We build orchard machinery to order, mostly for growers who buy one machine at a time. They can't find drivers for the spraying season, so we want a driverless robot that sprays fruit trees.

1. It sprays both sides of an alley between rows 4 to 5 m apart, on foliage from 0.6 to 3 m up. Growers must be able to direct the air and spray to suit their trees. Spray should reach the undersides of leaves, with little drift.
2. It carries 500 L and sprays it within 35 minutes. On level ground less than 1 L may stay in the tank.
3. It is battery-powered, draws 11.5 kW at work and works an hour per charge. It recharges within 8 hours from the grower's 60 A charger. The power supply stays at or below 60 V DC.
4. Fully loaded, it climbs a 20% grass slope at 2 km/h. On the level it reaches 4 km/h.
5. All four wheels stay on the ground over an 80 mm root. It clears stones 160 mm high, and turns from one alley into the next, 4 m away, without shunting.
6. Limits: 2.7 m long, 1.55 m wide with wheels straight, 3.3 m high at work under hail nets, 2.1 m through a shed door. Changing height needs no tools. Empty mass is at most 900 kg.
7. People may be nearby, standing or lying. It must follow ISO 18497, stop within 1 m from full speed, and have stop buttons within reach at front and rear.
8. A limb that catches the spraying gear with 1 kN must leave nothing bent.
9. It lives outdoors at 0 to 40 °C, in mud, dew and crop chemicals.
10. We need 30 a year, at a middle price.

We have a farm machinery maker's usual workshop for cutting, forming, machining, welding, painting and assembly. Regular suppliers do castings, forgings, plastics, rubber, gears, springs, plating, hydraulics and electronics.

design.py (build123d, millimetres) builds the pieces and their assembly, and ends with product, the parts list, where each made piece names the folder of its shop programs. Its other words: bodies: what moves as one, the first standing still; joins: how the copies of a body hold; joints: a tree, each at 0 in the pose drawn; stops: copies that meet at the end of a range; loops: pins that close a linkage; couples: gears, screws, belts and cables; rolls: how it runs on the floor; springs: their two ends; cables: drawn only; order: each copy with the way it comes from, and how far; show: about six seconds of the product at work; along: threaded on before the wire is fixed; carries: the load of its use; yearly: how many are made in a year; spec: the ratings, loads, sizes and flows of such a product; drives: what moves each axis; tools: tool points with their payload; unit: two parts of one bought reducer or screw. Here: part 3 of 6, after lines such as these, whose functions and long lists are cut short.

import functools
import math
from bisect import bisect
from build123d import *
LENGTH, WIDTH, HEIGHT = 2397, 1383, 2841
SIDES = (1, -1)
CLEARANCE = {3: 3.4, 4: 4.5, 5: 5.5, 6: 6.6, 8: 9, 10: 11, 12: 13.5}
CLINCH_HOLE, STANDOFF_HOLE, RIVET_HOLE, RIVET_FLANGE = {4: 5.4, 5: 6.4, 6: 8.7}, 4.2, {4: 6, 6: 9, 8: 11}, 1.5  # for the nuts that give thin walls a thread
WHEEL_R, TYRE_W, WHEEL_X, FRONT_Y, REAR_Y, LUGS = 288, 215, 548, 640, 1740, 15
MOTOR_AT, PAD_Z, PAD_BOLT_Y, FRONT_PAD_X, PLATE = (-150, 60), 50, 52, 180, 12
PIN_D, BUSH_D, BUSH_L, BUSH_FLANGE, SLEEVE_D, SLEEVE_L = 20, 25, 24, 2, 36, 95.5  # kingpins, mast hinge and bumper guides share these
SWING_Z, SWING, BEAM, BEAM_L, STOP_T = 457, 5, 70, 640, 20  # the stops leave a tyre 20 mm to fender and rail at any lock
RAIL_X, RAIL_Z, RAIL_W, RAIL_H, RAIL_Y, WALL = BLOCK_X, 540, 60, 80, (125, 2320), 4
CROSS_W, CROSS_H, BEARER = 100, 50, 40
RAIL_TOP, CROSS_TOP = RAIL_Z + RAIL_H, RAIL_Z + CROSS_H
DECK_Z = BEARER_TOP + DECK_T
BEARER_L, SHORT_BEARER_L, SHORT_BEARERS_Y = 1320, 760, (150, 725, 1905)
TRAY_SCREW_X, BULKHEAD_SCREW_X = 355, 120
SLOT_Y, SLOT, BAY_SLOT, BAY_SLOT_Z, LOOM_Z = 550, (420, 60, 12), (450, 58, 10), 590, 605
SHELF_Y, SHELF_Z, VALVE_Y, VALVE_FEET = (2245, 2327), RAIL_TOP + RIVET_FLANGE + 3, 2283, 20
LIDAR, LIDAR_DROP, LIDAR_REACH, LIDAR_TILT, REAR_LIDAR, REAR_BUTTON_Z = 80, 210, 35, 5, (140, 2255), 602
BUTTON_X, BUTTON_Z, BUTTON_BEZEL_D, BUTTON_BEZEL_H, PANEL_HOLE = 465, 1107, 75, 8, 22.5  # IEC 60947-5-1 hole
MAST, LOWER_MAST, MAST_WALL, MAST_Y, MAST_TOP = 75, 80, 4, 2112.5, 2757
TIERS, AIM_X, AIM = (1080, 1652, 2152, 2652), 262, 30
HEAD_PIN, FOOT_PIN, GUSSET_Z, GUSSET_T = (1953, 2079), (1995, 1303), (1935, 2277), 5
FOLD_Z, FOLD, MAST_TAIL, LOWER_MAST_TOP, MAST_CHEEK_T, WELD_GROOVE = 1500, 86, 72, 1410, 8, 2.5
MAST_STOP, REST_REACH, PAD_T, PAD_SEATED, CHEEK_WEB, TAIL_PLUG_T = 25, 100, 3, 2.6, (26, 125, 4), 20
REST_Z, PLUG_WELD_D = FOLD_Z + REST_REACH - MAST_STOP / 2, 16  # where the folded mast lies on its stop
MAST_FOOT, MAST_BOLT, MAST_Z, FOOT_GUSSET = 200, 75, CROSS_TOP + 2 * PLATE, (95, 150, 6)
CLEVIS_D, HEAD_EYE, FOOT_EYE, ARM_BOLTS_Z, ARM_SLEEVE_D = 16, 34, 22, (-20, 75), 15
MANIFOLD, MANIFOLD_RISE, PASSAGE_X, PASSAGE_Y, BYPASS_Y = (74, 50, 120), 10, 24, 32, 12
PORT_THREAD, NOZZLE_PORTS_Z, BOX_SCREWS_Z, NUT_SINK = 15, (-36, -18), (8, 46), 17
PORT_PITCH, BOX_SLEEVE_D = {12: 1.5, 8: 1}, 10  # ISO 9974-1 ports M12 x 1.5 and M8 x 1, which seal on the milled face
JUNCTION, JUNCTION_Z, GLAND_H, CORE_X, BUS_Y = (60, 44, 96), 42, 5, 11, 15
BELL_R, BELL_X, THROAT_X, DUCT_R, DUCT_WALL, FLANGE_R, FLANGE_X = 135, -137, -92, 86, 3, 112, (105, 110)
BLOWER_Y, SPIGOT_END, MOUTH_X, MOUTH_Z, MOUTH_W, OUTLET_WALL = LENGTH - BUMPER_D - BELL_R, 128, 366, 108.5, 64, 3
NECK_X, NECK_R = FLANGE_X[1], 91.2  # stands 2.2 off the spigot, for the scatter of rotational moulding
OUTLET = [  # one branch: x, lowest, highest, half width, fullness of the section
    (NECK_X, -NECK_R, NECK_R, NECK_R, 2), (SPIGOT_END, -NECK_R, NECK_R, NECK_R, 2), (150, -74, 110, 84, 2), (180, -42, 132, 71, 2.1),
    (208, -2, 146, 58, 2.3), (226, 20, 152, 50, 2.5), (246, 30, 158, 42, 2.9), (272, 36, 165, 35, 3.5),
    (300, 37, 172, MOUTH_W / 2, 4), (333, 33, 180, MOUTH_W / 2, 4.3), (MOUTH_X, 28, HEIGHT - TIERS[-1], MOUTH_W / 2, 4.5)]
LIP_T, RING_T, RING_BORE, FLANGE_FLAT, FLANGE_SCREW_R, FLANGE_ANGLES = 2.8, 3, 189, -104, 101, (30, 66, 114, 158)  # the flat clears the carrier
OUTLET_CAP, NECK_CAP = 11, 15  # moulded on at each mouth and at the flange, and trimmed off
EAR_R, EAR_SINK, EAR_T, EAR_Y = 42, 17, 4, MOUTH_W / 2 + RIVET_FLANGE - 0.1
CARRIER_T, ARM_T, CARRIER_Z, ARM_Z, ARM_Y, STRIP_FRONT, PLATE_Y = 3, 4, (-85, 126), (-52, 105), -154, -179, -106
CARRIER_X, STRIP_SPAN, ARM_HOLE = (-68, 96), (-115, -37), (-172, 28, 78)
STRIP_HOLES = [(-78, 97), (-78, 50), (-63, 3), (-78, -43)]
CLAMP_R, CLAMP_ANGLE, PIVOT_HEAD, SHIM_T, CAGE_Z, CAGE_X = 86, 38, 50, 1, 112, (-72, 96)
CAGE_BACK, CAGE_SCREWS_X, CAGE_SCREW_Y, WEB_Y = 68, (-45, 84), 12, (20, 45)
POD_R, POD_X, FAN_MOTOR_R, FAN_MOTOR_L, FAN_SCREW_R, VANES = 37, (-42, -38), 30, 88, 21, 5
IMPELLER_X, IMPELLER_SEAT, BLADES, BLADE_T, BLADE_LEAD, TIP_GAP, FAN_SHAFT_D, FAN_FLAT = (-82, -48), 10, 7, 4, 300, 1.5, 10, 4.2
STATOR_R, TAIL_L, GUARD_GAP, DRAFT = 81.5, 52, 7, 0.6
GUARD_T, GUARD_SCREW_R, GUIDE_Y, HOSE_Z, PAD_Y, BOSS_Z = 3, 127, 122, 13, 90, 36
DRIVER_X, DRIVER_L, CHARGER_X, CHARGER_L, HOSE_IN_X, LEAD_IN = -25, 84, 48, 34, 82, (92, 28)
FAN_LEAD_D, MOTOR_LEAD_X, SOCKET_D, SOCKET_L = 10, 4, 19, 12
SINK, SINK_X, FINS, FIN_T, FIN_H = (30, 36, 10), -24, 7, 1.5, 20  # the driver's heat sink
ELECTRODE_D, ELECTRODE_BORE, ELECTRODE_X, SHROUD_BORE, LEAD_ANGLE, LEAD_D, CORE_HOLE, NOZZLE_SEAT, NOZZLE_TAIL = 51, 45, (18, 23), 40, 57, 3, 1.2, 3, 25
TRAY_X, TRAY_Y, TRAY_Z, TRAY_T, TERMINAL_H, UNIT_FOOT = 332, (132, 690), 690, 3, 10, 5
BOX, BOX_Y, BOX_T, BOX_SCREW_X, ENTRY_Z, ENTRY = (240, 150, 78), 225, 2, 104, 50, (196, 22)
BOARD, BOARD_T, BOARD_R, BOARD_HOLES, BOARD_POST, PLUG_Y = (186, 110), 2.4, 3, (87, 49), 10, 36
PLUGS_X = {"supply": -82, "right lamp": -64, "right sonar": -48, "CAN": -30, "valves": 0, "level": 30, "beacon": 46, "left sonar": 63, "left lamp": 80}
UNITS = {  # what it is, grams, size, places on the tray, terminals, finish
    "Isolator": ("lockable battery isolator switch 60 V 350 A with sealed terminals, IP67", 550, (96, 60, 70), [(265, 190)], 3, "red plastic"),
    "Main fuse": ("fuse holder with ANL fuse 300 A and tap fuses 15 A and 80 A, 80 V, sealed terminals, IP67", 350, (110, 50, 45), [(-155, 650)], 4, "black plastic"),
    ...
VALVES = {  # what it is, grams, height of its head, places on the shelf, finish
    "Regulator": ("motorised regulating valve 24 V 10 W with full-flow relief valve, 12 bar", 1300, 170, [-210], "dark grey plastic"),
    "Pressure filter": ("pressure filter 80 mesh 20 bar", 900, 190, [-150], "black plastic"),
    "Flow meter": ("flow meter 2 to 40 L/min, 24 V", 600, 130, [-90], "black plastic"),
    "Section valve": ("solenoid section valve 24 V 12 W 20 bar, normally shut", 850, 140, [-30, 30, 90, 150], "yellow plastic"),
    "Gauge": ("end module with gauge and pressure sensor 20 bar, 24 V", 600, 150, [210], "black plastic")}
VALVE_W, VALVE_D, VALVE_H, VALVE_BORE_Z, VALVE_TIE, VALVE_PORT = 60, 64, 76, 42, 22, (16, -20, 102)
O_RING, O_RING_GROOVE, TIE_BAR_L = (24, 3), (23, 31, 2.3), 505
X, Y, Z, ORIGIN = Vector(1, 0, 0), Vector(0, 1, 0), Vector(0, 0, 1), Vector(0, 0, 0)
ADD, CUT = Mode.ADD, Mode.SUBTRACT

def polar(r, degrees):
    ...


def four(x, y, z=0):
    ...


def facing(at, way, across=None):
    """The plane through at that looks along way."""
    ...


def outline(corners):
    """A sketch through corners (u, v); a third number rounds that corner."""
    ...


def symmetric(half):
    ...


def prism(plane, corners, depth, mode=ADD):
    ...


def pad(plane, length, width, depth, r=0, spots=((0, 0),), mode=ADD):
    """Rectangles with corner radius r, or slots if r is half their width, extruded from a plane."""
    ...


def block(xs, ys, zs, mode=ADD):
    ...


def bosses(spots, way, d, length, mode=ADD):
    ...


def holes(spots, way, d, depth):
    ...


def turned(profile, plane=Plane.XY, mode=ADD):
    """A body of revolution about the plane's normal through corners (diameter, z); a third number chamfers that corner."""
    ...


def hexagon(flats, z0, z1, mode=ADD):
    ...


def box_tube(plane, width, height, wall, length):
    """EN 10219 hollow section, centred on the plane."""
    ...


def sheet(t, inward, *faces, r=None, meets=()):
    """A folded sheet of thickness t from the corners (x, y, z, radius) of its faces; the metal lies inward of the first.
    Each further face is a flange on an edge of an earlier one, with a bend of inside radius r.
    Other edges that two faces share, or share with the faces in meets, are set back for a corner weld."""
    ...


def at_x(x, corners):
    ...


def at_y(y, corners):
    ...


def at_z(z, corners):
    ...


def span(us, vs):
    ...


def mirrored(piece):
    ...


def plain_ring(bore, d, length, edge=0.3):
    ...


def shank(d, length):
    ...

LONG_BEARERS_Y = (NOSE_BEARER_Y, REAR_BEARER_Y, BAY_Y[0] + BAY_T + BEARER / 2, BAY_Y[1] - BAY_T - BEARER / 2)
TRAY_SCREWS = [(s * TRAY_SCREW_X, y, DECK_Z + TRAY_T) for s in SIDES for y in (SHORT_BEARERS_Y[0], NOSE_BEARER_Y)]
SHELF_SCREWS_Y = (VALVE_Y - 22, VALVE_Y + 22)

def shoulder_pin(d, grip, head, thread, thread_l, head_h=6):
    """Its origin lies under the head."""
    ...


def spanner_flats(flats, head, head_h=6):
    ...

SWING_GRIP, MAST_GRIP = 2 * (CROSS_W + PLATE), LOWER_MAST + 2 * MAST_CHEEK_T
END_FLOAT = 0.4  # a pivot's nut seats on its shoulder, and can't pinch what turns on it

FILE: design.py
VALVE_SCREWS = [(x, VALVE_Y + s * VALVE_FEET, SHELF_Z - 3) for row in VALVES.values() for x in row[3] for s in SIDES]


def make_valve_shelf():
    """The rear stop button sits in its flange"""
    half = RAIL_X + RAIL_W / 2
    with BuildPart() as part:
        sheet(3, -Z, at_z(SHELF_Z, span((-half, half), SHELF_Y)), at_y(SHELF_Y[1], span((-half, half), (REAR_BUTTON_Z - 26, SHELF_Z))))
        holes(VALVE_SCREWS + [(s * RAIL_X, y, SHELF_Z - 3) for s in SIDES for y in SHELF_SCREWS_Y], Z, CLEARANCE[6], 3)
        holes([(0, SHELF_Y[1], REAR_BUTTON_Z)], -Y, PANEL_HOLE, 3)
    return part.part


def make_valve(name):
    """One module of the valve train. Two tie bars draw it against the next, on the O-ring in its groove; the liquid passes along x"""
    high, first, last, (x, y, top) = VALVES[name][2], name == "Regulator", name == "Gauge", VALVE_PORT
    with BuildPart() as part:
        pad(Plane.XY, VALVE_W, VALVE_D, VALVE_H, 3)
        turned([(0, VALVE_H), (36, VALVE_H), (36, 88), (42, 88), (42, high, 4), (0, high)], Plane.XY.shift_origin((0, 12, 0)))
        if first:
            bosses([(-x, y, VALVE_H)], Z, 20, top - VALVE_H)  # from the pump
            bosses([(x, y, VALVE_H)], Z, 18, top - VALVE_H)  # back to the tank
        elif last:
            bosses([(0, 29, high - 32)], Y, 50, 16)
        elif name == "Section valve":
            bosses([(0, y, VALVE_H)], Z, 16, top - VALVE_H)
        holes([(8 * first - VALVE_W / 2, 0, VALVE_BORE_Z)], X, 20, VALVE_W - 8 * (first or last))
        if not last:
            turned(span(O_RING_GROOVE[:2], (0, O_RING_GROOVE[2])), facing((VALVE_W / 2, 0, VALVE_BORE_Z), -X), CUT)
        holes([(-VALVE_W / 2, s * VALVE_TIE, VALVE_BORE_Z + s * VALVE_TIE) for s in SIDES], X, CLEARANCE[6], VALVE_W)
        holes([(0, s * VALVE_FEET, 0) for s in SIDES], Z, 6, 13)
    return part.part


LIDAR_SEAT, LIDAR_SCREW_X, BRACKET_T, SOCKET_HOLE = facing((0, -LIDAR_REACH, -LIDAR_DROP), (0, *polar(1, LIDAR_TILT - 90))), 20, 3, 48


def make_lidar_bracket():
    """A box that is welded under a tube of the chassis, at its origin. The lidar hangs under its foot, which reaches out as a hood"""
    half, back = LIDAR / 2 + 12, 12

    def on_foot(y):
        return y, (y + LIDAR_REACH) * math.tan(math.radians(LIDAR_TILT)) - LIDAR_DROP
    heel, toe, brim = (on_foot(y) for y in (back, -60, -LIDAR_REACH - LIDAR / 2 - 22))
    with BuildPart() as part:
        sheet(BRACKET_T, -Y, at_y(back, span((-half, half), (heel[1], 0))), *[at_x(s * half, [heel, toe, (-back - 6, 0), (back, 0)]) for s in SIDES],
              [(-half, *heel), (half, *heel), (half, *brim, 8), (-half, *brim, 8)])
        holes([LIDAR_SEAT.from_local_coords((s * LIDAR_SCREW_X, 0, 0)) for s in SIDES], -LIDAR_SEAT.z_dir, CLEARANCE[5], BRACKET_T)
        holes([(0, back, SWING_Z - RAIL_TOP)], -Y, SOCKET_HOLE, BRACKET_T)  # lets the swing pin and its socket wrench pass
    return part.part


def make_lidar():
    """One at each end scans a half circle from behind its bumper, dipping under it: 0.7 m out the front one's plane is 240 high, and it sinks
    to a lying person's 200 at 1.2 m; the rear one's is under 200 from 0.5 m"""
    with BuildPart() as part:
        pad(Plane.XY, LIDAR, LIDAR, 55, 8)
        turned([(0, 55), (74, 55), (60, 95, 3), (0, 95)])
        holes([(s * LIDAR_SCREW_X, 0, 0) for s in SIDES], Z, 5, 10)
    return part.part


# ---------------------------------------------------------------- electrics

def unit_feet(name):
    long, wide, _ = UNITS[name][2]
    return [(s * (long / 2 - 8), s * (wide / 2 - 8), 0) for s in SIDES]


def unit_terminals(name):
    (long, wide, high), count = UNITS[name][2], UNITS[name][4]
    return [((k - (count - 1) / 2) * (long - 8) / count, 0, high) for k in range(count)]


def make_unit(name):
    """A sealed electrical unit with a row of keyed sockets or studs on top; those in metal cases have fins."""
    (long, wide, high), count, finish = UNITS[name][2], UNITS[name][4], UNITS[name][5]
    with BuildPart() as part:
        pad(Plane.XY, long, wide, high, 6)
        if "plastic" not in finish:
            pad(Plane.XY.offset(high - 14), long, 6, 14, spots=[(0, s * y) for s in SIDES for y in range(22, int(wide / 2) - 7, 11)], mode=CUT)
        if name == "Isolator":  # its knob faces the hatch, and takes a padlock
            bosses([(0, -wide / 2, high / 2 + 4)], -Y, 44, 8)
            pad(facing((0, -wide / 2, high / 2 + 4), -Y, Z), 42, 12, 26, 6)
            holes([(-6, -wide / 2 - 17, high / 2 + 4)], X, 7, 12)
        bosses(unit_terminals(name), Z, min(24, (long - 8) / count - 4), TERMINAL_H)
        pad(Plane.XY.offset(UNIT_FOOT), 16, 16, high - UNIT_FOOT, spots=[foot[:2] for foot in unit_feet(name)], mode=CUT)
        holes(unit_feet(name), Z, CLEARANCE[5], UNIT_FOOT)
    return part.part


UNIT_SCREWS = [(x + foot[0], y + foot[1]) for name, row in UNITS.items() for x, y in row[3] for foot in unit_feet(name)]
BOX_SCREWS = [(s * BOX_SCREW_X, 0, BOX_T) for s in SIDES]
TRAY_NUTS = at_z(TRAY_Z - TRAY_T, UNIT_SCREWS + [(x, BOX_Y) for x, _, _ in BOX_SCREWS])


def make_equipment_tray():
    foot = TRAY_SCREW_X + 17
    faces = [at_z(TRAY_Z, span((-TRAY_X, TRAY_X), TRAY_Y))]
    for s in SIDES:
        faces += [at_x(s * TRAY_X, span(TRAY_Y, (DECK_Z + TRAY_T, TRAY_Z))), at_z(DECK_Z + TRAY_T, span((s * TRAY_X, s * foot), TRAY_Y))]
    with BuildPart() as part:
        sheet(TRAY_T, -Z, *faces)
        pad(Plane.XY.offset(TRAY_Z - TRAY_T), *SLOT[:2], TRAY_T, SLOT[2], spots=[(0, SLOT_Y)], mode=CUT)
        holes(TRAY_NUTS, Z, CLINCH_HOLE[5], TRAY_T)
        holes(TRAY_SCREWS, -Z, CLEARANCE[8], TRAY_T)
    return part.part


def pan(long, wide, floor, rim):
    corners = span((-long / 2, long / 2), (-wide / 2, wide / 2))
    walls = [[(*a, floor), (*b, floor), (*b, rim), (*a, rim)] for a, b in zip(corners, corners[1:] + corners[:1])]
    sheet(BOX_T, Z * (rim - floor), at_z(floor, corners), *walls)


LID_SCREW_Z, LID_FOAM, LID_GAP = BOX[2] - 12, 6, 4


def make_control_box():
    """Keeps dust and splashes off the board; the sealant in its corners isn't drawn"""
    with BuildPart() as part:
        pan(*BOX[:2], 0, BOX[2])
        pad(facing((0, BOX[1] / 2, ENTRY_Z - 10), -Y), *ENTRY, BOX_T, 4, mode=CUT)
        holes(four(*BOARD_HOLES), Z, STANDOFF_HOLE, BOX_T)
        holes(BOX_SCREWS, -Z, CLEARANCE[5], BOX_T)
        holes([(-BOX[0] / 2, 0, LID_SCREW_Z)], X, CLINCH_HOLE[4], BOX[0])
    return part.part


def make_control_lid():
    long, wide = BOX[0] + 2 * BOX_T + 0.4, BOX[1] + 2 * BOX_T + 0.4
    with BuildPart() as part:
        pan(long, wide, BOX[2] + BOX_T + LID_GAP, BOX[2] - 20)
        holes([(-long / 2, 0, LID_SCREW_Z)], X, CLEARANCE[4], long)
    return part.part


def make_lid_gasket():
    with BuildPart() as part:
        pad(Plane.XY, *BOX[:2], LID_FOAM, 4)
        pad(Plane.XY, BOX[0] - 20, BOX[1] - 20, LID_FOAM, 2, mode=CUT)
    return part.part


def make_cable_entry():
    """A membrane plate that snaps into the box's wall."""
    with BuildPart() as part:
        pad(Plane.XY.offset(-BOX_T), ENTRY[0], ENTRY[1], BOX_T, 4)
        pad(Plane.XY, ENTRY[0] + 8, ENTRY[1] + 8, 5, 6)
        pad(Plane.XY.offset(-BOX_T - 2), ENTRY[0] + 1.4, ENTRY[1] + 1.4, 2, 4.7)
        for name, x in PLUGS_X.items():
            holes([(x, 0, 5)], -Z, 7.2 if name == "valves" else 5.2, BOX_T + 7)
    return part.part


def make_spray_board():
    with BuildPart() as part:
        pad(Plane.XY, *BOARD, BOARD_T, BOARD_R)
        holes(four(*BOARD_HOLES), Z, 3.2, BOARD_T)
    return part.part


# ---------------------------------------------------------------- mast

MAST_SPANS = {"lower": (MAST_Z, LOWER_MAST_TOP), "upper": (FOLD_Z - MAST_TAIL, MAST_TOP)}
GUSSET_GAP, GROOVE_D = MAST - 2 * GUSSET_T - 6, SLEEVE_D + 2 * WELD_GROOVE
CHEEK_NOSE, CHEEK_HEEL = (FOOT_PIN[0] - MAST_Y - 36, FOOT_PIN[1] - FOLD_Z - 4), (-30, -290)


def mast_tube(size, ends, tiers):
    """Its origin lies in the middle of the tube."""
    mid = sum(ends) / 2
    box_tube(Plane.XY, size, size, MAST_WALL, ends[1] - ends[0])
    holes([(-size / 2, 0, tier + z - mid) for tier in tiers for z in ARM_BOLTS_Z], X, ARM_SLEEVE_D + 0.5, size)
    holes([(0, size / 2, tier + MANIFOLD_RISE + z - mid) for tier in tiers for z in BOX_SCREWS_Z], -Y, RIVET_HOLE[6], MAST_WALL + 1)


def arm_sleeve(size):
    """Takes the arm bolt's force, which would crush the mast"""
    with BuildPart() as part:
        turned(span((ARM_SLEEVE_D - 6, ARM_SLEEVE_D), (-size / 2, size / 2)))
    return part.part


def make_lower_arm_sleeve():
    return arm_sleeve(LOWER_MAST)


def make_upper_arm_sleeve():
    return arm_sleeve(MAST)


def make_lower_mast():
    with BuildPart() as part:
        mast_tube(LOWER_MAST, MAST_SPANS["lower"], TIERS[:1])
    return part.part


def make_upper_mast():
    with BuildPart() as part:
        mast_tube(MAST, MAST_SPANS["upper"], TIERS[1:])
        holes([(-MAST / 2, 0, FOLD_Z - sum(MAST_SPANS["upper"]) / 2)], X, SLEEVE_D, MAST)
        for s in SIDES:  # with the sleeve's chamfer, a groove for its weld
            turned([(0, 0), (GROOVE_D, 0), (SLEEVE_D, WELD_GROOVE), (0, WELD_GROOVE)], facing((s * MAST / 2, 0, FOLD_Z - sum(MAST_SPANS["upper"]) / 2), X * -s), CUT)
        holes([(-MAST / 2, 0, REST_Z - sum(MAST_SPANS["upper"]) / 2)], X, PLUG_WELD_D, MAST)  # filled by plug welds, which are dressed flush
    return part.part

def make_mast_foot():
    with BuildPart() as part:
        pad(Plane.XY, MAST_FOOT, MAST_FOOT, PLATE, 12)
        holes(four(MAST_BOLT, MAST_BOLT), Z, CLEARANCE[12], PLATE)
        holes([ORIGIN], Z, 30, PLATE)  # drain
    return part.part


def make_foot_gusset():
    """Lies on one wall of the mast, and leads that wall's load out to the foot's bolts"""
    (reach, high, t), flat = FOOT_GUSSET, LOWER_MAST / 2 - 10
    with BuildPart() as part:
        prism(Plane.YZ, [(-flat, 0), (reach, 0), (reach, 12, 6), (flat - 10, high, 12), (10 - flat, high, 12)], t)
    return part.part


def mast_cap(size, t=3, drain=0):
    with BuildPart() as part:
        pad(Plane.XY, size - 2 * MAST_WALL - 0.1, size - 2 * MAST_WALL - 0.1, t, MAST_WALL)
        if drain:
            holes([ORIGIN], Z, drain, t)
    return part.part


def make_tail_plug():
    """One fills the tube behind each of the two stops, and spreads the stop's force into the walls"""
    return mast_cap(MAST, TAIL_PLUG_T, 10)


def make_mast_cap():
    return mast_cap(MAST)


def make_lower_mast_cap():
    return mast_cap(LOWER_MAST)


def make_mast_cheek():
    """Carries the hinge pin, at its origin, both stops and the actuator's lower pin."""
    y, z = FOOT_PIN[0] - MAST_Y, FOOT_PIN[1] - FOLD_Z
    with BuildPart() as part:
        prism(Plane.YZ, [(26, CHEEK_HEEL[1], 8), (26, -90, 60), (38, 38, 30), (-38, 38, 30), (8 - REST_REACH, -29, 10), (-12 - REST_REACH, -29, 6), (*CHEEK_NOSE, 22), (*CHEEK_HEEL, 8)], MAST_CHEEK_T)
        holes([ORIGIN], X, PIN_D, MAST_CHEEK_T)
        holes([(0, y, z)], X, CLEVIS_D, MAST_CHEEK_T)
    return part.part


def make_cheek_web():
    """Closes the cheeks under the actuator's pin, and ends short of the mast so that water runs out."""
    with BuildPart() as part:
        prism(Plane.XY, span((-LOWER_MAST / 2, LOWER_MAST / 2), CHEEK_WEB[:2]), CHEEK_WEB[2])
    return part.part


def make_mast_stop():
    """The actuator presses the upright mast's tail on one, and lays the folded mast on the other"""
    with BuildPart() as part:
        Box(LOWER_MAST, MAST_STOP, MAST_STOP)
    return part.part


def make_stop_pad():
    with BuildPart() as part:
        pad(Plane.XY, MAST - 5, MAST_STOP, PAD_T)
    return part.part


GUSSET_ROOT, GUSSET_TOP = MAST_Y - MAST / 2 - HEAD_PIN[0], GUSSET_Z[1] - HEAD_PIN[1]
GUSSET_NOSE = (-22, 18)
GUSSET_SLOPE = Vector(0, GUSSET_ROOT - GUSSET_NOSE[0], GUSSET_TOP - GUSSET_NOSE[1])


def make_gusset():
    """Its origin lies on the actuator's upper pin."""
    with BuildPart() as part:
        prism(Plane.YZ, [(GUSSET_ROOT, GUSSET_TOP), (*GUSSET_NOSE, 6), (GUSSET_NOSE[0], -14, 14), (GUSSET_ROOT, GUSSET_Z[0] - HEAD_PIN[1])], GUSSET_T)
        holes([ORIGIN], X, CLEVIS_D, GUSSET_T)
    return part.part


def make_gusset_web():
    with BuildPart() as part:
        prism(Plane.XY, span((-GUSSET_GAP / 2, GUSSET_GAP / 2), (14, GUSSET_SLOPE.length - 7)), GUSSET_T)
    return part.part


def make_mast_sleeve():
    """Its welds lie in grooves, and are dressed flush under the bushes' flanges"""
    length = LOWER_MAST - 2 * BUSH_FLANGE - END_FLOAT
    bevel = WELD_GROOVE + (length - MAST) / 2
    with BuildPart() as part:
        turned([(BUSH_D, 0, 0.6), (SLEEVE_D - 0.1, 0, bevel), (SLEEVE_D - 0.1, length, bevel), (BUSH_D, length, 0.6)])
    return part.part


def make_mast_pin():
    with BuildPart() as part:
        shoulder_pin(PIN_D - 0.04, MAST_GRIP + END_FLOAT, 32, 16, 24)
        spanner_flats(27, 32)
    return part.part


def clevis_pin(grip):
    with BuildPart() as part:
        shoulder_pin(CLEVIS_D - 0.04, grip + END_FLOAT, 24, 12, 19, 4)
        spanner_flats(21, 24, 4)
    return part.part


def make_head_pin():
    return clevis_pin(GUSSET_GAP + 2 * GUSSET_T)


def make_foot_pin():
    return clevis_pin(MAST_GRIP)


def make_head_spacer():
    return plain_ring(CLEVIS_D + 0.2, 24, (GUSSET_GAP - HEAD_EYE) / 2 - 0.2)


def make_foot_spacer():
    return plain_ring(CLEVIS_D + 0.2, 24, (LOWER_MAST - FOOT_EYE) / 2 - 0.2)


def make_fold_actuator():
    """Its origin lies on the upper pin, and it pushes along -z."""
    with BuildPart() as part:
        pad(Plane.XY.offset(-450), HEAD_EYE, HEAD_EYE, 450, 3)
        bosses([(-HEAD_EYE / 2, 0, 0)], X, HEAD_EYE - 2, HEAD_EYE)
        pad(Plane.XY.offset(-325), 70, 96, 155, 6, spots=[(0, -29)])
        turned([(0, -445), (60, -445, 3), (60, -325), (0, -325)], Plane.XY.shift_origin((0, -46, 0)))
        holes([(-HEAD_EYE / 2, 0, 0)], X, CLEVIS_D, HEAD_EYE)
        holes([(0, 0, -450)], Z, 22.1, 390)
    return part.part


def make_fold_rod():
    with BuildPart() as part:
        bosses([(0, 0, 10)], Z, 22, 390)
        bosses([(-FOOT_EYE / 2, 0, 0)], X, 30, FOOT_EYE)
        holes([(-FOOT_EYE / 2, 0, 0)], X, CLEVIS_D, FOOT_EYE)
    return part.part


MANIFOLD_PORTS = [((s * PASSAGE_X, PASSAGE_Y, end * MANIFOLD[2] / 2), Z * -end, 12, PORT_THREAD) for s in SIDES for end in SIDES]
MANIFOLD_PORTS += [((s * PASSAGE_X, MANIFOLD[1], z), -Y, 8, MANIFOLD[1] - PASSAGE_Y) for s in SIDES for z in NOZZLE_PORTS_Z]


def make_manifold():
    """Its origin lies on the mast. Each upright passage feeds the two nozzles of one side; the top tier's hoses pass in front of them"""
    wide, deep, high = MANIFOLD
    with BuildPart() as part:
        block((-wide / 2, wide / 2), (0, deep), (-high / 2, high / 2))
        holes([(s * PASSAGE_X, BYPASS_Y, -high / 2) for s in SIDES], Z, 13, high)
        holes([(s * PASSAGE_X, PASSAGE_Y, -high / 2) for s in SIDES], Z, 12 - PORT_PITCH[12], high)
        for at, way, d, depth in MANIFOLD_PORTS:
            holes([at], way, d, depth)
        holes([(0, 0, z) for z in BOX_SCREWS_Z], Y, BOX_SLEEVE_D + 0.2, deep)
        for z in BOX_SCREWS_Z:  # countersunk over the rivet nuts
            turned([(0, 0), (NUT_SINK, 0), (0, NUT_SINK / 2)], facing((0, 0, z), Y), CUT)
    return part.part


def make_manifold_sleeve():
    """Stands on a rivet nut and takes the screw's force, under which the manifold would creep"""
    with BuildPart() as part:
        turned(span((BOX_SLEEVE_D - 3, BOX_SLEEVE_D), (RIVET_FLANGE, MANIFOLD[1])))
    return part.part


def make_port_plug():
    with BuildPart() as part:
        turned([*shank(12, 12), (17, 0), (17, 4, 0.5), (0, 4)])
        hexagon(6, -2, 4, CUT)
    return part.part


def push_in_fitting(thread, reach, d, length, bore):
    with BuildPart() as part:
        turned([(bore, -reach), (thread, -reach, 0.6), (thread, 0), (d, 0), (d, length - 4), (d - 2, length - 4), (d - 2, length), (bore, length)])
    return part.part


def make_hose_fitting():
    return push_in_fitting(12, 12, 18, 22, 8)


def make_tube_fitting():
    return push_in_fitting(8, 10, 12, 16, 4)


def make_junction_box():
    """Its origin lies on the manifold, with z to the rear"""
    wide, deep, high = JUNCTION
    top = -JUNCTION_Z - high / 2 - GLAND_H
    with BuildPart() as part:
        pad(Plane.XY, wide, high, deep, 6, spots=[(0, -JUNCTION_Z)])
        pad(facing((0, top, deep / 2), Y), 2 * CORE_X + 20, 20, high + 2 * GLAND_H, 10)
        bosses([(0, top, deep / 2 + BUS_Y)], Y, 12, high + 2 * GLAND_H)
        bosses([(s * 18, -JUNCTION_Z, deep) for s in SIDES], Z, 17, 12)
        holes([(0, -z, 0) for z in BOX_SCREWS_Z], Z, CLEARANCE[6], deep)
        holes([(0, -z, 6) for z in BOX_SCREWS_Z], Z, 12, deep)
    return part.part


# ---------------------------------------------------------------- blower carriers

MAST_SIDE, BOLT_Y = MAST / 2 - AIM_X, MAST_Y - BLOWER_Y
CAGE_Y, ROOT_BACK = PLATE_Y + SHIM_T, BOLT_Y + 28
CLAMP_AT, CAGE_SCREWS = polar(CLAMP_R, CLAMP_ANGLE), [(x, s * CAGE_SCREW_Y) for x in CAGE_SCREWS_X for s in SIDES]


def make_left_tier_arm():
    root, step, between = MAST_SIDE, STRIP_SPAN[0], (ARM_Z[0] + ARM_T, ARM_Z[1] - ARM_T)
    with BuildPart() as part:
        sheet(ARM_T, Y, at_y(ARM_Y, span((root, step), between)), at_x(root, span((ARM_Y, ROOT_BACK), between)),
              at_x(step, span((STRIP_FRONT, ARM_Y), between)), at_y(STRIP_FRONT, span(STRIP_SPAN, CARRIER_Z)))
        holes([(ARM_HOLE[0], ARM_Y, ARM_HOLE[1])], Y, ARM_HOLE[2], ARM_T)
        holes(at_y(STRIP_FRONT, STRIP_HOLES), Y, 28, ARM_T)
        holes([(root, BOLT_Y, z) for z in ARM_BOLTS_Z], X, CLEARANCE[8], ARM_T)
    return part.part


def make_arm_rib():
    """One on each edge of the arm bridges all its folds, from the mast to the carrier: together they bear 1.3 kN at the outlet's mouth."""
    root, front, back, waist, end = MAST_SIDE, STRIP_FRONT + ARM_T, PLATE_Y - CARRIER_T, -BELL_R - 2, STRIP_SPAN[1] - 3
    with BuildPart() as part:
        prism(Plane.XY, [(root, ARM_Y), (root + 20, ARM_Y, 20), (STRIP_SPAN[0] - 10, front, 20), (end, front), (end, back), (CARRIER_X[0] + 2, back), (-85, waist, 10), (-160, waist, 10),
                         (root + 48, ARM_Y + 36, 10), (root + 48, ARM_Y + 58, 6), (root + 34, ARM_Y + 80, 6), (root + 10, ARM_Y + 80, 6), (root + 10, ROOT_BACK, 3), (root, ROOT_BACK)], ARM_T)
        holes([(root + 29, ARM_Y + 44, 0)], Z, 26, ARM_T)
    return part.part


def make_right_tier_arm():
    return mirrored(make_left_tier_arm())


def make_left_carrier():
    front = STRIP_FRONT + ARM_T
    wing = [(CARRIER_X[0], PLATE_Y), (CARRIER_X[1], PLATE_Y), (CARRIER_X[1], PLATE_Y - 30, 6), (STRIP_SPAN[1], front), (STRIP_SPAN[0] + 9, front), (STRIP_SPAN[0] + 9, -144, 8), (CARRIER_X[0], PLATE_Y - 14)]
    with BuildPart() as part:
        sheet(CARRIER_T, -Y, at_y(PLATE_Y, span(CARRIER_X, CARRIER_Z)), *[at_z(z, wing) for z in CARRIER_Z])
        holes([(0, PLATE_Y, 0)], -Y, PIN_D, CARRIER_T)
        holes(at_y(PLATE_Y, [polar(55, a) for a in (-90, 0, 90)]), -Y, 10, CARRIER_T)
        with BuildSketch(facing((0, PLATE_Y, 0), -Y)) as slot:
            with BuildLine(mode=Mode.PRIVATE) as arc:
                CenterArc((0, 0), CLAMP_R, CLAMP_ANGLE - AIM, 2 * AIM)
            SlotArc(arc.edge(), 6.4)
        extrude(slot.sketch, CARRIER_T, dir=-Y, mode=CUT)
        holes([(-15, -140, CARRIER_Z[0])], Z, 32, CARRIER_Z[1] - CARRIER_Z[0])
        holes([(46, -131, CARRIER_Z[0])], Z, 20, CARRIER_Z[1] - CARRIER_Z[0])
    return part.part


def make_right_carrier():
    return mirrored(make_left_carrier())


def make_aim_shim():
    with BuildPart() as part:
        with BuildSketch():
            SlotCenterPoint((CLAMP_R / 2, 0), (CLAMP_R, 0), 18)
            Circle(42)
        extrude(amount=SHIM_T)
        holes([ORIGIN], Z, PIN_D + 0.3, SHIM_T)
        holes([(CLAMP_R, 0, 0)], Z, CLEARANCE[6], SHIM_T)
    return part.part


def make_aim_pivot():
    with BuildPart() as part:
        shoulder_pin(PIN_D - 0.3, CARRIER_T + SHIM_T + END_FLOAT, PIVOT_HEAD, 12, 13, 5)
        holes([(s * 17, 0, 5) for s in SIDES], -Z, 4, 5)  # for a pin spanner
    return part.part


def make_cage():
    """Alike above and below, so that it serves either side."""
    xs = CAGE_X
    with BuildPart() as part:
        sheet(CARRIER_T, Y, at_y(CAGE_Y, span(xs, (-CAGE_Z, CAGE_Z))), *[at_z(s * CAGE_Z, [(xs[0], CAGE_Y), (xs[1], CAGE_Y), (xs[1], CAGE_BACK, 8), (xs[0], CAGE_BACK, 8)]) for s in SIDES])
        holes([(0, CAGE_Y, 0)], Y, 12.3, CARRIER_T)
        holes([(CLAMP_AT[0], CAGE_Y, s * CLAMP_AT[1]) for s in SIDES], Y, CLINCH_HOLE[6], CARRIER_T)
        holes(at_y(CAGE_Y, [polar(CLAMP_R, s * 61) for s in SIDES]), Y, 26, CARRIER_T)
        holes(at_z(-CAGE_Z, CAGE_SCREWS), Z, CLEARANCE[5], 2 * CAGE_Z)
        holes([(0, 0, -CAGE_Z)], Z, 14, 2 * CAGE_Z)
        pad(Plane.XY.offset(-CAGE_Z), 50, 34, 2 * CAGE_Z, 17, spots=[(x, y) for x in (-32, 62) for y in (-58, 40)], mode=CUT)
    return part.part


# ---------------------------------------------------------------- blowers

def round_x(x, r, angles):
    return [(x, *polar(r, a)) for a in angles]


GUARD_ANGLES, MOTOR_ANGLES, GUARD_X = (60, 180, 300), (60, 180, 300), BELL_X - GUARD_GAP
COLLAR, NOTCH_W = (2 * HOSE_Z + 14, 14), FAN_LEAD_D + 1.4
MODULE_SCREWS = [(x, PAD_Y, s * BOSS_Z) for x in (DRIVER_X, CHARGER_X) for s in SIDES]
FLANGE_SCREWS = [polar(FLANGE_SCREW_R, s * a) for s in SIDES for a in FLANGE_ANGLES]
MOTOR_END, LIP_X = POD_X[1] + FAN_MOTOR_L, NECK_X + LIP_T


def drafted(r, length):
    return r + length * math.tan(math.radians(DRAFT))


def drafted_bosses(spots, way, d, length):
    """Each is d across at its spot, and widens along way."""
    for at in spots:
        turned([(0, 0), (d, 0), (2 * drafted(d / 2, 2 * length), length), (0, length)], facing(at, way))


def duct_bore():
    """The air's way, narrowest at the stator, where the mould's two cores meet"""
    with BuildPart() as part:
        with BuildSketch() as half:
            add(outline([(BELL_X, 0), (BELL_X, BELL_R - 18), (BELL_X + 3, BELL_R - 24, 10), (THROAT_X, drafted(STATOR_R, POD_X[0] - THROAT_X), 40), (POD_X[0], STATOR_R),
                         (SPIGOT_END, drafted(STATOR_R, SPIGOT_END - POD_X[0])), (SPIGOT_END, 0)]))
        revolve(half.sketch, Axis.X)
    return part.part


def lead_notch():
    """The supply lead is laid in from the bell's rim, with its plug on"""
    with BuildPart() as part:
        with BuildSketch(Plane.YZ.offset(GUARD_X - GUARD_T)) as slot:
            SlotCenterPoint((BELL_R, 0), (GUIDE_Y, 0), NOTCH_W)
        extrude(slot.sketch, GUARD_GAP + 9, taper=2 * DRAFT)
    return part.part


def flange_outline(inset=0):
    """Of the duct's flange, the outlet's and the clamp rings, about the fan's axis."""
    with BuildSketch() as sketch:
        Circle(FLANGE_R - inset)
        with Locations((FLANGE_FLAT + inset, 0)):
            Rectangle(FLANGE_R, 2 * FLANGE_R, align=(Align.MAX, Align.CENTER), mode=CUT)
        fillet(sketch.vertices().group_by(Axis.X)[0], 30 - inset)
    return sketch.sketch


def duct_flange():
    """Its face is flat, and its back has draft from the parting."""
    (back, seat), reach = FLANGE_X, FLANGE_R + 1
    with BuildPart() as part:
        extrude(Plane.YZ.offset(back) * flange_outline(), seat - back, dir=X)
        prism(Plane.XZ.offset(-reach), [(back, 0), (drafted(back, reach), reach), (seat, reach), (seat, -reach), (drafted(back, reach), -reach)], 2 * reach, Mode.INTERSECT)
    return part.part


def duct_web(x):
    """Joins two bosses, and leads a push on the outlet round into the barrel: 1.3 kN at the mouth gives 2 kN on it, and 9 MPa"""
    top, root = CAGE_Z - CARRIER_T - 1, STATOR_R - 11
    with BuildPart() as part:
        prism(Plane.YZ.offset(x - 2), symmetric([(WEB_Y[1], root), (WEB_Y[0], top)]), 4)
        prism(facing((x, WEB_Y[1], 0), -Y), symmetric([(drafted(1.2, top - root), root), (1.2, top)]), 2 * WEB_Y[1], Mode.INTERSECT)
    return part.part


def make_fan_duct():
    barrel, seat = STATOR_R + DUCT_WALL, FLANGE_X[1]
    with BuildPart() as part:
        with BuildSketch() as skin:
            add(outline([(BELL_X, 0), (BELL_X, BELL_R), (BELL_X + 2.5, BELL_R), (BELL_X + 4, BELL_R - 20, 6), (THROAT_X + 1, barrel + 0.5, 37), (POD_X[0], barrel),
                         (seat, DUCT_R + 0.3), (SPIGOT_END - 1.5, DUCT_R), (SPIGOT_END, DUCT_R - 0.8), (SPIGOT_END, 0)]))
        revolve(skin.sketch, Axis.X)
        add(duct_flange())
        holes(at_x(seat, FLANGE_SCREWS), -X, CLEARANCE[4], seat - FLANGE_X[0])
        for s in SIDES:
            tips = at_z(s * (CAGE_Z - CARRIER_T), CAGE_SCREWS)
            add([duct_web(x).rotate(Axis.X, 90 - 90 * s) for x in CAGE_SCREWS_X])
            drafted_bosses(tips, Z * -s, 10.5, CAGE_Z - STATOR_R)
            holes(tips, Z * -s, 3.8, 24.5)
        drafted_bosses(MODULE_SCREWS, -Y, 9, 20)
        holes(MODULE_SCREWS, -Y, 3.4, 11.5)
        add(duct_bore(), mode=CUT)
        # The motor's pod stands on stator vanes
        turned([(16, POD_X[0]), (2 * POD_R, POD_X[0]), (2 * POD_R - 1, -8), (2 * POD_R - 6.2, -8), (2 * POD_R - 7, POD_X[1] + 2), (2 * FAN_MOTOR_R + 0.4, POD_X[1] + 2),
                (2 * FAN_MOTOR_R + 0.4, POD_X[1]), (16, POD_X[1])], Plane.YZ)
        for k in range(VANES):
            out = Vector(0, *polar(1, 180 + k * 360 / VANES))
            prism(facing(out * (POD_R - 2), out, X), [(POD_X[0], 1.6), (-10, 1.1), (-10, -1.1), (POD_X[0], -1.6)], barrel - POD_R + 0.5)
        holes(round_x(POD_X[0], FAN_SCREW_R, MOTOR_ANGLES), X, CLEARANCE[4], POD_X[1] - POD_X[0])
        drafted_bosses(round_x(GUARD_X, GUARD_SCREW_R, GUARD_ANGLES), X, 9, GUARD_GAP + 1)
        holes(round_x(GUARD_X, GUARD_SCREW_R, GUARD_ANGLES), X, 3.4, GUARD_GAP + 5)
        with BuildSketch(facing((BELL_X, GUIDE_Y, 0), -X, Z)) as collar:
            SlotOverall(*COLLAR)
        extrude(collar.sketch, GUARD_GAP + 3, taper=2 * DRAFT)
        holes([(GUARD_X - GUARD_T, GUIDE_Y, s * HOSE_Z) for s in SIDES], X, 7, GUARD_GAP + 9)
        add(lead_notch(), mode=CUT)
        turned([(0, 0), (SOCKET_D + 1, 0), (SOCKET_D + 0.4, 14), (0, 14)], facing((MOTOR_LEAD_X, PAD_Y, 0), -Y), CUT)  # for the driver's socket
        with BuildSketch(facing((SINK_X, PAD_Y, 0), -Y)) as window:  # for its heat sink
            RectangleRounded(SINK[0] + 1.2, SINK[1] + 1.2, 3.6)
        extrude(window.sketch, 14, taper=2 * DRAFT, mode=CUT)
        holes([(HOSE_IN_X, PAD_Y, s * HOSE_Z) for s in SIDES], -Y, 7, 14)
        holes([(LEAD_IN[0], PAD_Y, s * LEAD_IN[1]) for s in SIDES], -Y, 5, 18)
    return part.part


def make_clamp_ring():
    """Two of these halves clamp the outlet's flange to the duct's, with eight screws: 1.3 kN at the mouth pulls 500 N on the worst"""
    with BuildPart() as part:
        extrude(flange_outline(), RING_T)
        holes([ORIGIN], Z, RING_BORE, RING_T)
        block((-BELL_R, BELL_R), (-BELL_R, 1), (0, RING_T), CUT)
        holes([(*polar(FLANGE_SCREW_R, a), 0) for a in FLANGE_ANGLES], Z, 4, RING_T)
    return part.part


def make_guard():
    """Slots of 8 mm keep fingers out"""
    with BuildPart() as part:
        with BuildSketch(Plane.YZ) as grille:
            Circle(BELL_R)
            with BuildSketch(mode=Mode.PRIVATE) as slots:
                for r in range(111, 30, -11):
                    Circle(r)
                    Circle(r - 8, mode=CUT)
                with PolarLocations(BELL_R / 2, 9, start_angle=GUARD_ANGLES[0]):
                    Rectangle(BELL_R, 8, mode=CUT)
            add(slots.sketch, mode=CUT)
        extrude(grille.sketch, GUARD_T)
        holes(round_x(0, GUARD_SCREW_R, GUARD_ANGLES), X, CLEARANCE[4], GUARD_T)
        pad(facing((0, GUIDE_Y, 0), X, Z), COLLAR[0] + 1, COLLAR[1] + 1, GUARD_T, COLLAR[1] / 2 + 0.5, mode=CUT)
        block((0, GUARD_T), (GUIDE_Y, BELL_R), (-NOTCH_W / 2, NOTCH_W / 2), CUT)
    return part.part


def make_fan_motor():
    with BuildPart() as part:
        turned([(FAN_SHAFT_D + 0.1, POD_X[1]), (2 * FAN_MOTOR_R, POD_X[1], 1), (2 * FAN_MOTOR_R, MOTOR_END - 4), (54, MOTOR_END - 4), (54, MOTOR_END), (0, MOTOR_END), (0, MOTOR_END - 12),
                (FAN_SHAFT_D + 0.1, MOTOR_END - 12), (FAN_SHAFT_D + 0.1, MOTOR_END - 24), (32, MOTOR_END - 24), (32, POD_X[1] + 12), (FAN_SHAFT_D + 0.1, POD_X[1] + 12)], Plane.YZ)
        holes(round_x(POD_X[1], FAN_SCREW_R, MOTOR_ANGLES), X, 4, 9)
        holes([(MOTOR_END, 0, 0)], -X, 4, 9)
    return part.part


def make_fan_rotor():
    nose, seat = IMPELLER_X[0] + 0.1, IMPELLER_X[0] + IMPELLER_SEAT
    with BuildPart() as part:
        turned([(0, nose - 14), (8, nose - 14, 0.8), (8, nose), (FAN_SHAFT_D, nose), (FAN_SHAFT_D, seat), (14, seat), (14, POD_X[1] - 0.5), (FAN_SHAFT_D, POD_X[1] - 0.5), (FAN_SHAFT_D, POD_X[1] + 12.1),
                (31, POD_X[1] + 12.1), (31, MOTOR_END - 24.1), (FAN_SHAFT_D, MOTOR_END - 24.1), (FAN_SHAFT_D, MOTOR_END - 13), (0, MOTOR_END - 13)], Plane.YZ)
        block((nose, seat), (FAN_FLAT, FAN_SHAFT_D), (-5, 5), CUT)
    return part.part


def twisted(section):
    """Sweeps a sketch at the impeller's front along a blade's helix."""
    chord = IMPELLER_X[1] - IMPELLER_X[0]
    return Solid.extrude_linear_with_rotation((Plane.YZ.offset(IMPELLER_X[0]) * section).face(), (IMPELLER_X[0], 0, 0), (chord, 0, 0), 360 * chord / BLADE_LEAD)


def round_the_hub(solid):
    return [solid.rotate(Axis.X, k * 360 / BLADES, transform=True) for k in range(BLADES)]


def blade_shadow(reach):
    """What lies behind the middle of a blade, out to the radius reach."""
    with BuildSketch() as sector:
        Circle(reach)
        Circle(POD_R - 2.5, mode=CUT)
        add(outline([(0, 0), (2 * reach, 0), polar(2 * reach, -55)]), mode=Mode.INTERSECT)
    with BuildPart() as part:
        add(twisted(sector.sketch))
        block((IMPELLER_X[0] - 1, IMPELLER_X[1] + 1), (0, 2 * reach), (-BLADE_T / 2, 2 * reach), Mode.INTERSECT)
    return part.part.solid()


def make_impeller():
    """Behind each blade the hub has its draft the other way"""
    (start, end), tip, nose = IMPELLER_X, STATOR_R - TIP_GAP, IMPELLER_X[0] - 20
    with BuildPart() as pad_behind:
        turned([(0, start - 1), (2 * drafted(POD_R + 0.2, end - start + 2), start - 1), (2 * POD_R + 0.4, end + 1), (0, end + 1)], Plane.YZ)
        add(blade_shadow(POD_R + 3), mode=Mode.INTERSECT)
    with BuildSketch() as root:
        Circle(tip)
        with Locations((POD_R - 2, 0)):
            Rectangle(tip, BLADE_T, align=(Align.MIN, Align.CENTER), mode=Mode.INTERSECT)
    with BuildPart() as part:
        with BuildSketch() as hub:
            add(outline([(start + IMPELLER_SEAT, 0), (start + IMPELLER_SEAT, 8.5), (start + 3.5, 8.7), (start + 3.5, 14.6), (nose + 3.5, 15), (nose + 3.5, POD_R - 4, 15.5), (end, POD_R - 3.3), (end, POD_R),
                         (nose, POD_R - 0.7, 19), (nose, 12), (start, 11.6), (start, 0)]))
        revolve(hub.sketch, Axis.X)
        add(round_the_hub(twisted(root.sketch)))
        add(round_the_hub(pad_behind.part))
        with BuildSketch(Plane.YZ.offset(start)) as bore:
            Circle(FAN_SHAFT_D / 2 + 0.05)
            with Locations((FAN_FLAT + 0.05, 0)):
                Rectangle(FAN_SHAFT_D, FAN_SHAFT_D, align=(Align.MIN, Align.CENTER), mode=CUT)
        extrude(bore.sketch, IMPELLER_SEAT, mode=CUT)
    return part.part


def make_tail_cone():
    """Its origin lies on the motor's end"""
    with BuildPart() as part:
        turned([(54.6, -3.5), (2 * FAN_MOTOR_R, -3.5), (59.6, 6), (48, 30), (24, TAIL_L), (9.6, TAIL_L), (8.4, 4), (CLEARANCE[4], 4), (CLEARANCE[4], 0), (13, 0), (14.2, TAIL_L - 3),
                (19.6, TAIL_L - 3), (42.6, 28.6), (54.2, 5)], Plane.YZ)
    return part.part


def duct_module(length):
    """A potted module with two ears; its origin lies on the duct's bosses"""
    with BuildPart() as part:
        pad(facing(ORIGIN, Y), length, 56, 22, 4)
        pad(facing(ORIGIN, Y), 16, 2 * BOSS_Z + 14, 3, 5)
        holes([(0, 0, s * BOSS_Z) for s in SIDES], Y, CLEARANCE[4], 3)
    return part.part


def make_fan_driver():
    """Its transistors sit on an aluminium sink, whose fins stand in the blast behind the impeller: at 33 m/s, 30 W warm it by 22 K.
    Sink and socket close their holes in the duct, and the socket takes the motor's plug inside"""
    with BuildPart() as part:
        add(duct_module(DRIVER_L))
        bosses([(MOTOR_LEAD_X - DRIVER_X, 0, 0)], -Y, SOCKET_D, SOCKET_L)
        base, pitch = facing((SINK_X - DRIVER_X, 0, 0), -Y), (SINK[1] - 6) / (FINS - 1)
        pad(base, *SINK, 3)
        pad(base.offset(SINK[2]), SINK[0] - 2, FIN_T, FIN_H, spots=[(0, (k - (FINS - 1) / 2) * pitch) for k in range(FINS)])
    return part.part


def make_charger():
    return duct_module(CHARGER_L)


def outlet_row(x):
    """The branch's sizes at x, on curves through the rows that never overshoot them."""
    k = min(max(bisect([row[0] for row in OUTLET], x) - 1, 0), len(OUTLET) - 2)
    rates = [[(v - u) / (b[0] - a[0]) for u, v in zip(a, b)] for a, b in zip(OUTLET, OUTLET[1:])]
    slopes = [rates[0], *([2 * p * q / (p + q) if p * q > 0 else 0 for p, q in zip(a, b)] for a, b in zip(rates, rates[1:])), rates[-1]]
    h = OUTLET[k + 1][0] - OUTLET[k][0]
    t = (x - OUTLET[k][0]) / h
    return [(1 + 2 * t) * (1 - t) ** 2 * a + t * (1 - t) ** 2 * h * p + t * t * (3 - 2 * t) * b + t * t * (t - 1) * h * q for a, b, p, q in zip(OUTLET[k], OUTLET[k + 1], slopes[k], slopes[k + 1])]


def outlet_point(x, degrees, wall=0):
    """On the branch's skin, or wall beneath it."""
    if wall:
        p = outlet_point(x, degrees)
        normal = (outlet_point(x, degrees + 0.1) - outlet_point(x, degrees - 0.1)).cross(outlet_point(x + 0.1, degrees) - outlet_point(x - 0.1, degrees)).normalized()
        return p - Vector(0, normal.Y, normal.Z) * (wall / (1 - normal.X ** 2))
    _, low, high, half, full = outlet_row(x)
    c, s = polar(1, degrees)
    r = (abs(c) ** full + abs(s) ** full) ** (-1 / full)
    return Vector(x, half * r * c, (low + high) / 2 + (high - low) / 2 * r * s)


@functools.cache
def outlet_form(wall=0):
    """The outside of the fork, or with wall the room in it, running on past its two mouths; its flange is the shoulder of a shallow drum."""
    xs = range(MOUTH_X + OUTLET_CAP, NECK_X - OUTLET_CAP, -6)[::-1]
    sections = [Wire(Edge.make_spline([outlet_point(x, 90 + 15 * k, wall) for k in range(24)], periodic=True, parameters=list(range(25)))) for x in xs]
    branch = Solid.make_loft(sections).split(Plane.XY, Keep.TOP)
    shoulder, root = LIP_X - wall, NECK_R + 1.4 - wall * math.tan(math.radians(30))
    with BuildPart() as part:
        extrude(Plane.YZ.offset(shoulder) * flange_outline(wall), NECK_CAP + LIP_T - 2 * wall, dir=-X)
        fillet(part.edges().filter_by(Plane.YZ), 6 - wall)
        blend = [(shoulder - 2, 0), (shoulder - 2, RING_BORE / 2 + 1), (shoulder, RING_BORE / 2 + 1), (shoulder, root, 3 + wall), (shoulder + polar(8, 30)[0], root - 4), (shoulder + polar(8, 30)[0], 0)]
        revolve(outline(blend), Axis.X)
        add(branch.fuse(branch.mirror(Plane.XY)))
    return part.part


EAR_SCREWS = [(-EAR_SINK, s * (EAR_Y + EAR_T), 0) for s in SIDES]


def make_outlet():
    with BuildPart() as part:
        add(outlet_form())
        block((NECK_X, MOUTH_X), (-200, 200), (-200, 200), Mode.INTERSECT)
        add(outlet_form(OUTLET_WALL), mode=CUT)
        holes([(MOUTH_X - EAR_SINK, -MOUTH_W, s * MOUTH_Z) for s in SIDES], Y, RIVET_HOLE[4], 2 * MOUTH_W)
        holes(at_x(NECK_X, FLANGE_SCREWS), X, CLEARANCE[4], LIP_T)
    return part.part


def between_ears():
    """The room between the holder's ears, which opens both ways from the mouth for draft."""
    inner, reach = EAR_Y, 100
    with BuildPart() as part:
        half = [(-reach, drafted(inner, reach)), (0, inner), (reach, drafted(inner, reach))]
        prism(Plane.XY.offset(-reach), half + [(x, -y) for x, y in reversed(half)], 2 * reach)
    return part.part


SHROUD_L, LEAD_AT = EAR_R - EAR_SINK, polar((ELECTRODE_D + ELECTRODE_BORE) / 4, LEAD_ANGLE)


def electrode_groove(end):
    """The corners (diameter, x) of the shroud's groove, from its open back to end."""
    def play(x):
        return 2 * drafted(0.1, 2 * (ELECTRODE_X[1] - x))
    return [(ELECTRODE_D + play(x), x) for x in (0, end)] + [(ELECTRODE_BORE - play(x), x) for x in (end, 0)]


def shroud_recess():
    """Cores the shroud out from behind, and leaves 2 mm of plastic round the electrode"""
    with BuildPart() as part:
        turned(electrode_groove(ELECTRODE_X[1]), Plane.YZ)
    return part.part


def make_nozzle_holder():
    """Straddles a mouth, at whose middle its origin lies. The electrode lies round the sheet of spray, just ahead of the orifice. It is potted in
    from behind together with its lead, so that no surface, wet or dry, leads to it."""
    with BuildPart() as part:
        for s in SIDES:
            turned([(0, 0), (2 * EAR_R, 0), (2 * EAR_R - 0.6, EAR_T, 1.2), (0, EAR_T)], facing((-EAR_SINK, s * EAR_Y, 0), Y * s))
        add(between_ears(), mode=CUT)
        holes([(12, -MOUTH_W, s * 21) for s in SIDES], Y, 6, 2 * MOUTH_W)
        prism(facing((0, -EAR_Y - 1, 0), Y), [(0, -2.5), (14, -2), (14, 2), (0, 2.5)], 2 * EAR_Y + 2)
        turned([(0, 0), (22, 0), (21.8, NOZZLE_SEAT), (0, NOZZLE_SEAT)], Plane.YZ)
        turned([(0, 0), (10.4, 0), (10.4, NOZZLE_SEAT), (26, NOZZLE_SEAT), (SHROUD_BORE - 1, 15), (0, 15)], Plane.YZ, CUT)
        turned([(SHROUD_BORE, 0), (ELECTRODE_D + 5.4, 0), (ELECTRODE_D + 4.4, SHROUD_L), (SHROUD_BORE + 0.6, SHROUD_L)], Plane.YZ)
        add(shroud_recess(), mode=CUT)
        holes([(-EAR_SINK, -MOUTH_W, 0)], Y, CLEARANCE[4], 2 * MOUTH_W)
    return part.part


def make_nozzle():
    """Its origin lies on the holder's seat"""
    with BuildPart() as part:
        turned([(4, -NOZZLE_TAIL), (8, -NOZZLE_TAIL, 1), (8, -14), (10, -13), (10, 0), (16, 0), (16, 3), (12, 3), (12, 10), (4, 10)])
    return part.part


def make_nozzle_cap():
    """Unscrews to the front by its wings, with tip and sieve, while the body stays in its holder"""
    with BuildPart() as part:
        pad(Plane.XY.offset(4.5), 26, 3, 6)
        turned([(0, 3.5), (18, 3.5), (18, 12, 1), (8, 14), (0, 14)])
        turned([(0, 3.5), (12, 3.5), (12, 10), (4, 10), (1.2, 12), (1.2, 14), (0, 14)], mode=CUT)
    return part.part


def make_electrode():
    """The lead's core is soldered into its hole, with the insulation against the ring"""
    length = ELECTRODE_X[1] - ELECTRODE_X[0]
    with BuildPart() as part:
        add(plain_ring(ELECTRODE_BORE, ELECTRODE_D, length, 0.5))
        holes([(*LEAD_AT, 0)], Z, CORE_HOLE, length)
    return part.part


def make_potting():
    """Fills the groove behind the electrode, and bonds to 18 mm of the lead's insulation"""
    with BuildPart() as part:
        turned(electrode_groove(ELECTRODE_X[0]))
        holes([(*LEAD_AT, 0)], Z, LEAD_D, ELECTRODE_X[0])
    return part.part


# ---------------------------------------------------------------- where each copy stands, and the order of assembly

places, bodies, joins = {}, {"chassis": []}, []


def spot(at=ORIGIN, way=Z, across=None):
    return facing(at, way, across).location


class Bench:
    """Records copies as they are put together, in the axes of frame and as part of one body."""

    def __init__(self, frame=Location(), body="chassis", steps=None):
        self.frame, self.body, self.steps = frame, body, [] if steps is None else steps

    def at(self, frame=Location(), body=None):
        return Bench(self.frame * frame, body or self.body, self.steps)

    def aside(self):
        return Bench(self.frame, self.body)

    def point(self, at):
        return (self.frame * Pos(Vector(at))).position

    def way(self, way):
        return self.point(way) - self.point(ORIGIN)

    def place(self, piece, where, body=None):
        places.setdefault(piece, []).append(self.frame * (where if isinstance(where, Location) else Pos(Vector(where))))
        bodies.setdefault(body or self.body, []).append(name := f"{piece}-{len(places[piece])}")
        return name

    def step(self, names, way=None, travel=100):
        """way is one direction, or a list of moves."""
        moves = {"path": [list(self.way(m)) for m in way]} if isinstance(way, list) else {"from": list(self.way(way)), "travel": travel} if way else {}
        self.steps.append({"put": list(names), **moves})
        return names

    def put(self, piece, *wheres, way=None, travel=100, body=None, **fixed):
        """fixed names the joins to what is there already, such as weld=[copies]."""
        names = self.step([self.place(piece, where, body) for where in wheres], way, travel)
        joins.extend([name, other, kind] for kind, others in fixed.items() for name in names for other in others)
        return names

    def screws(self, piece, spots, way, travel=40, body=None, **fixed):
        return self.put(piece, *[spot(at, way) for at in spots], way=way, travel=travel, body=body, **fixed)

    def take(self, name, other, way=None, travel=300):
        self.steps.append({"group": name, "steps": other.steps})
        self.step(["@" + name], way, travel)


HAND = {1: "left", -1: "right"}
ACROSS, AXLE = {s: spot((0, 0, 0), X * s) for s in SIDES}, {"front": Pos(0, FRONT_Y, WHEEL_R), "rear": Pos(0, REAR_Y, WHEEL_R)}
robot = Bench()
BUMPERS = {"bumper": (robot, 1), "rear bumper": (robot.at(Pos(0, LENGTH) * Rot(0, 0, 180)), -1)}  # the rear one is the front one turned round

# The chassis is MIG welded in a jig
cross_tubes = robot.put("Cross tube", *[(0, y, RAIL_Z + CROSS_H / 2) for y in (RAIL_Y[0] + CROSS_W / 2, FRONT_Y - CROSS_W / 2, MAST_Y, RAIL_Y[1] - CROSS_W / 2)])
cross_tubes += robot.put("Cross tube", (0, FRONT_Y + CROSS_W / 2, RAIL_Z + CROSS_H / 2), way=Y, weld=cross_tubes[1:2])
rails, bushes_in = [], {}
for s in SIDES:
    rails += robot.put("Rail", (s * RAIL_X, sum(RAIL_Y) / 2, RAIL_Z + RAIL_H / 2), way=X * s, weld=cross_tubes)
bearers = robot.put("Long bearer", *[(0, y, RAIL_TOP + BEARER / 2) for y in LONG_BEARERS_Y], way=Z, weld=rails)
bearers += robot.put("Short bearer", *[(0, y, RAIL_TOP + BEARER / 2) for y in SHORT_BEARERS_Y], way=Z, weld=rails)
robot.put("Mast base", (0, MAST_Y, CROSS_TOP), way=Z, weld=cross_tubes[2:3])
for s, tube in zip(SIDES, (cross_tubes[4], cross_tubes[1])):
    robot.put("Pivot plate", spot((0, FRONT_Y + s * CROSS_W + PLATE * (s > 0), SWING_Z), -Y), way=-Z, travel=200, weld=[tube])
swing_stops = []
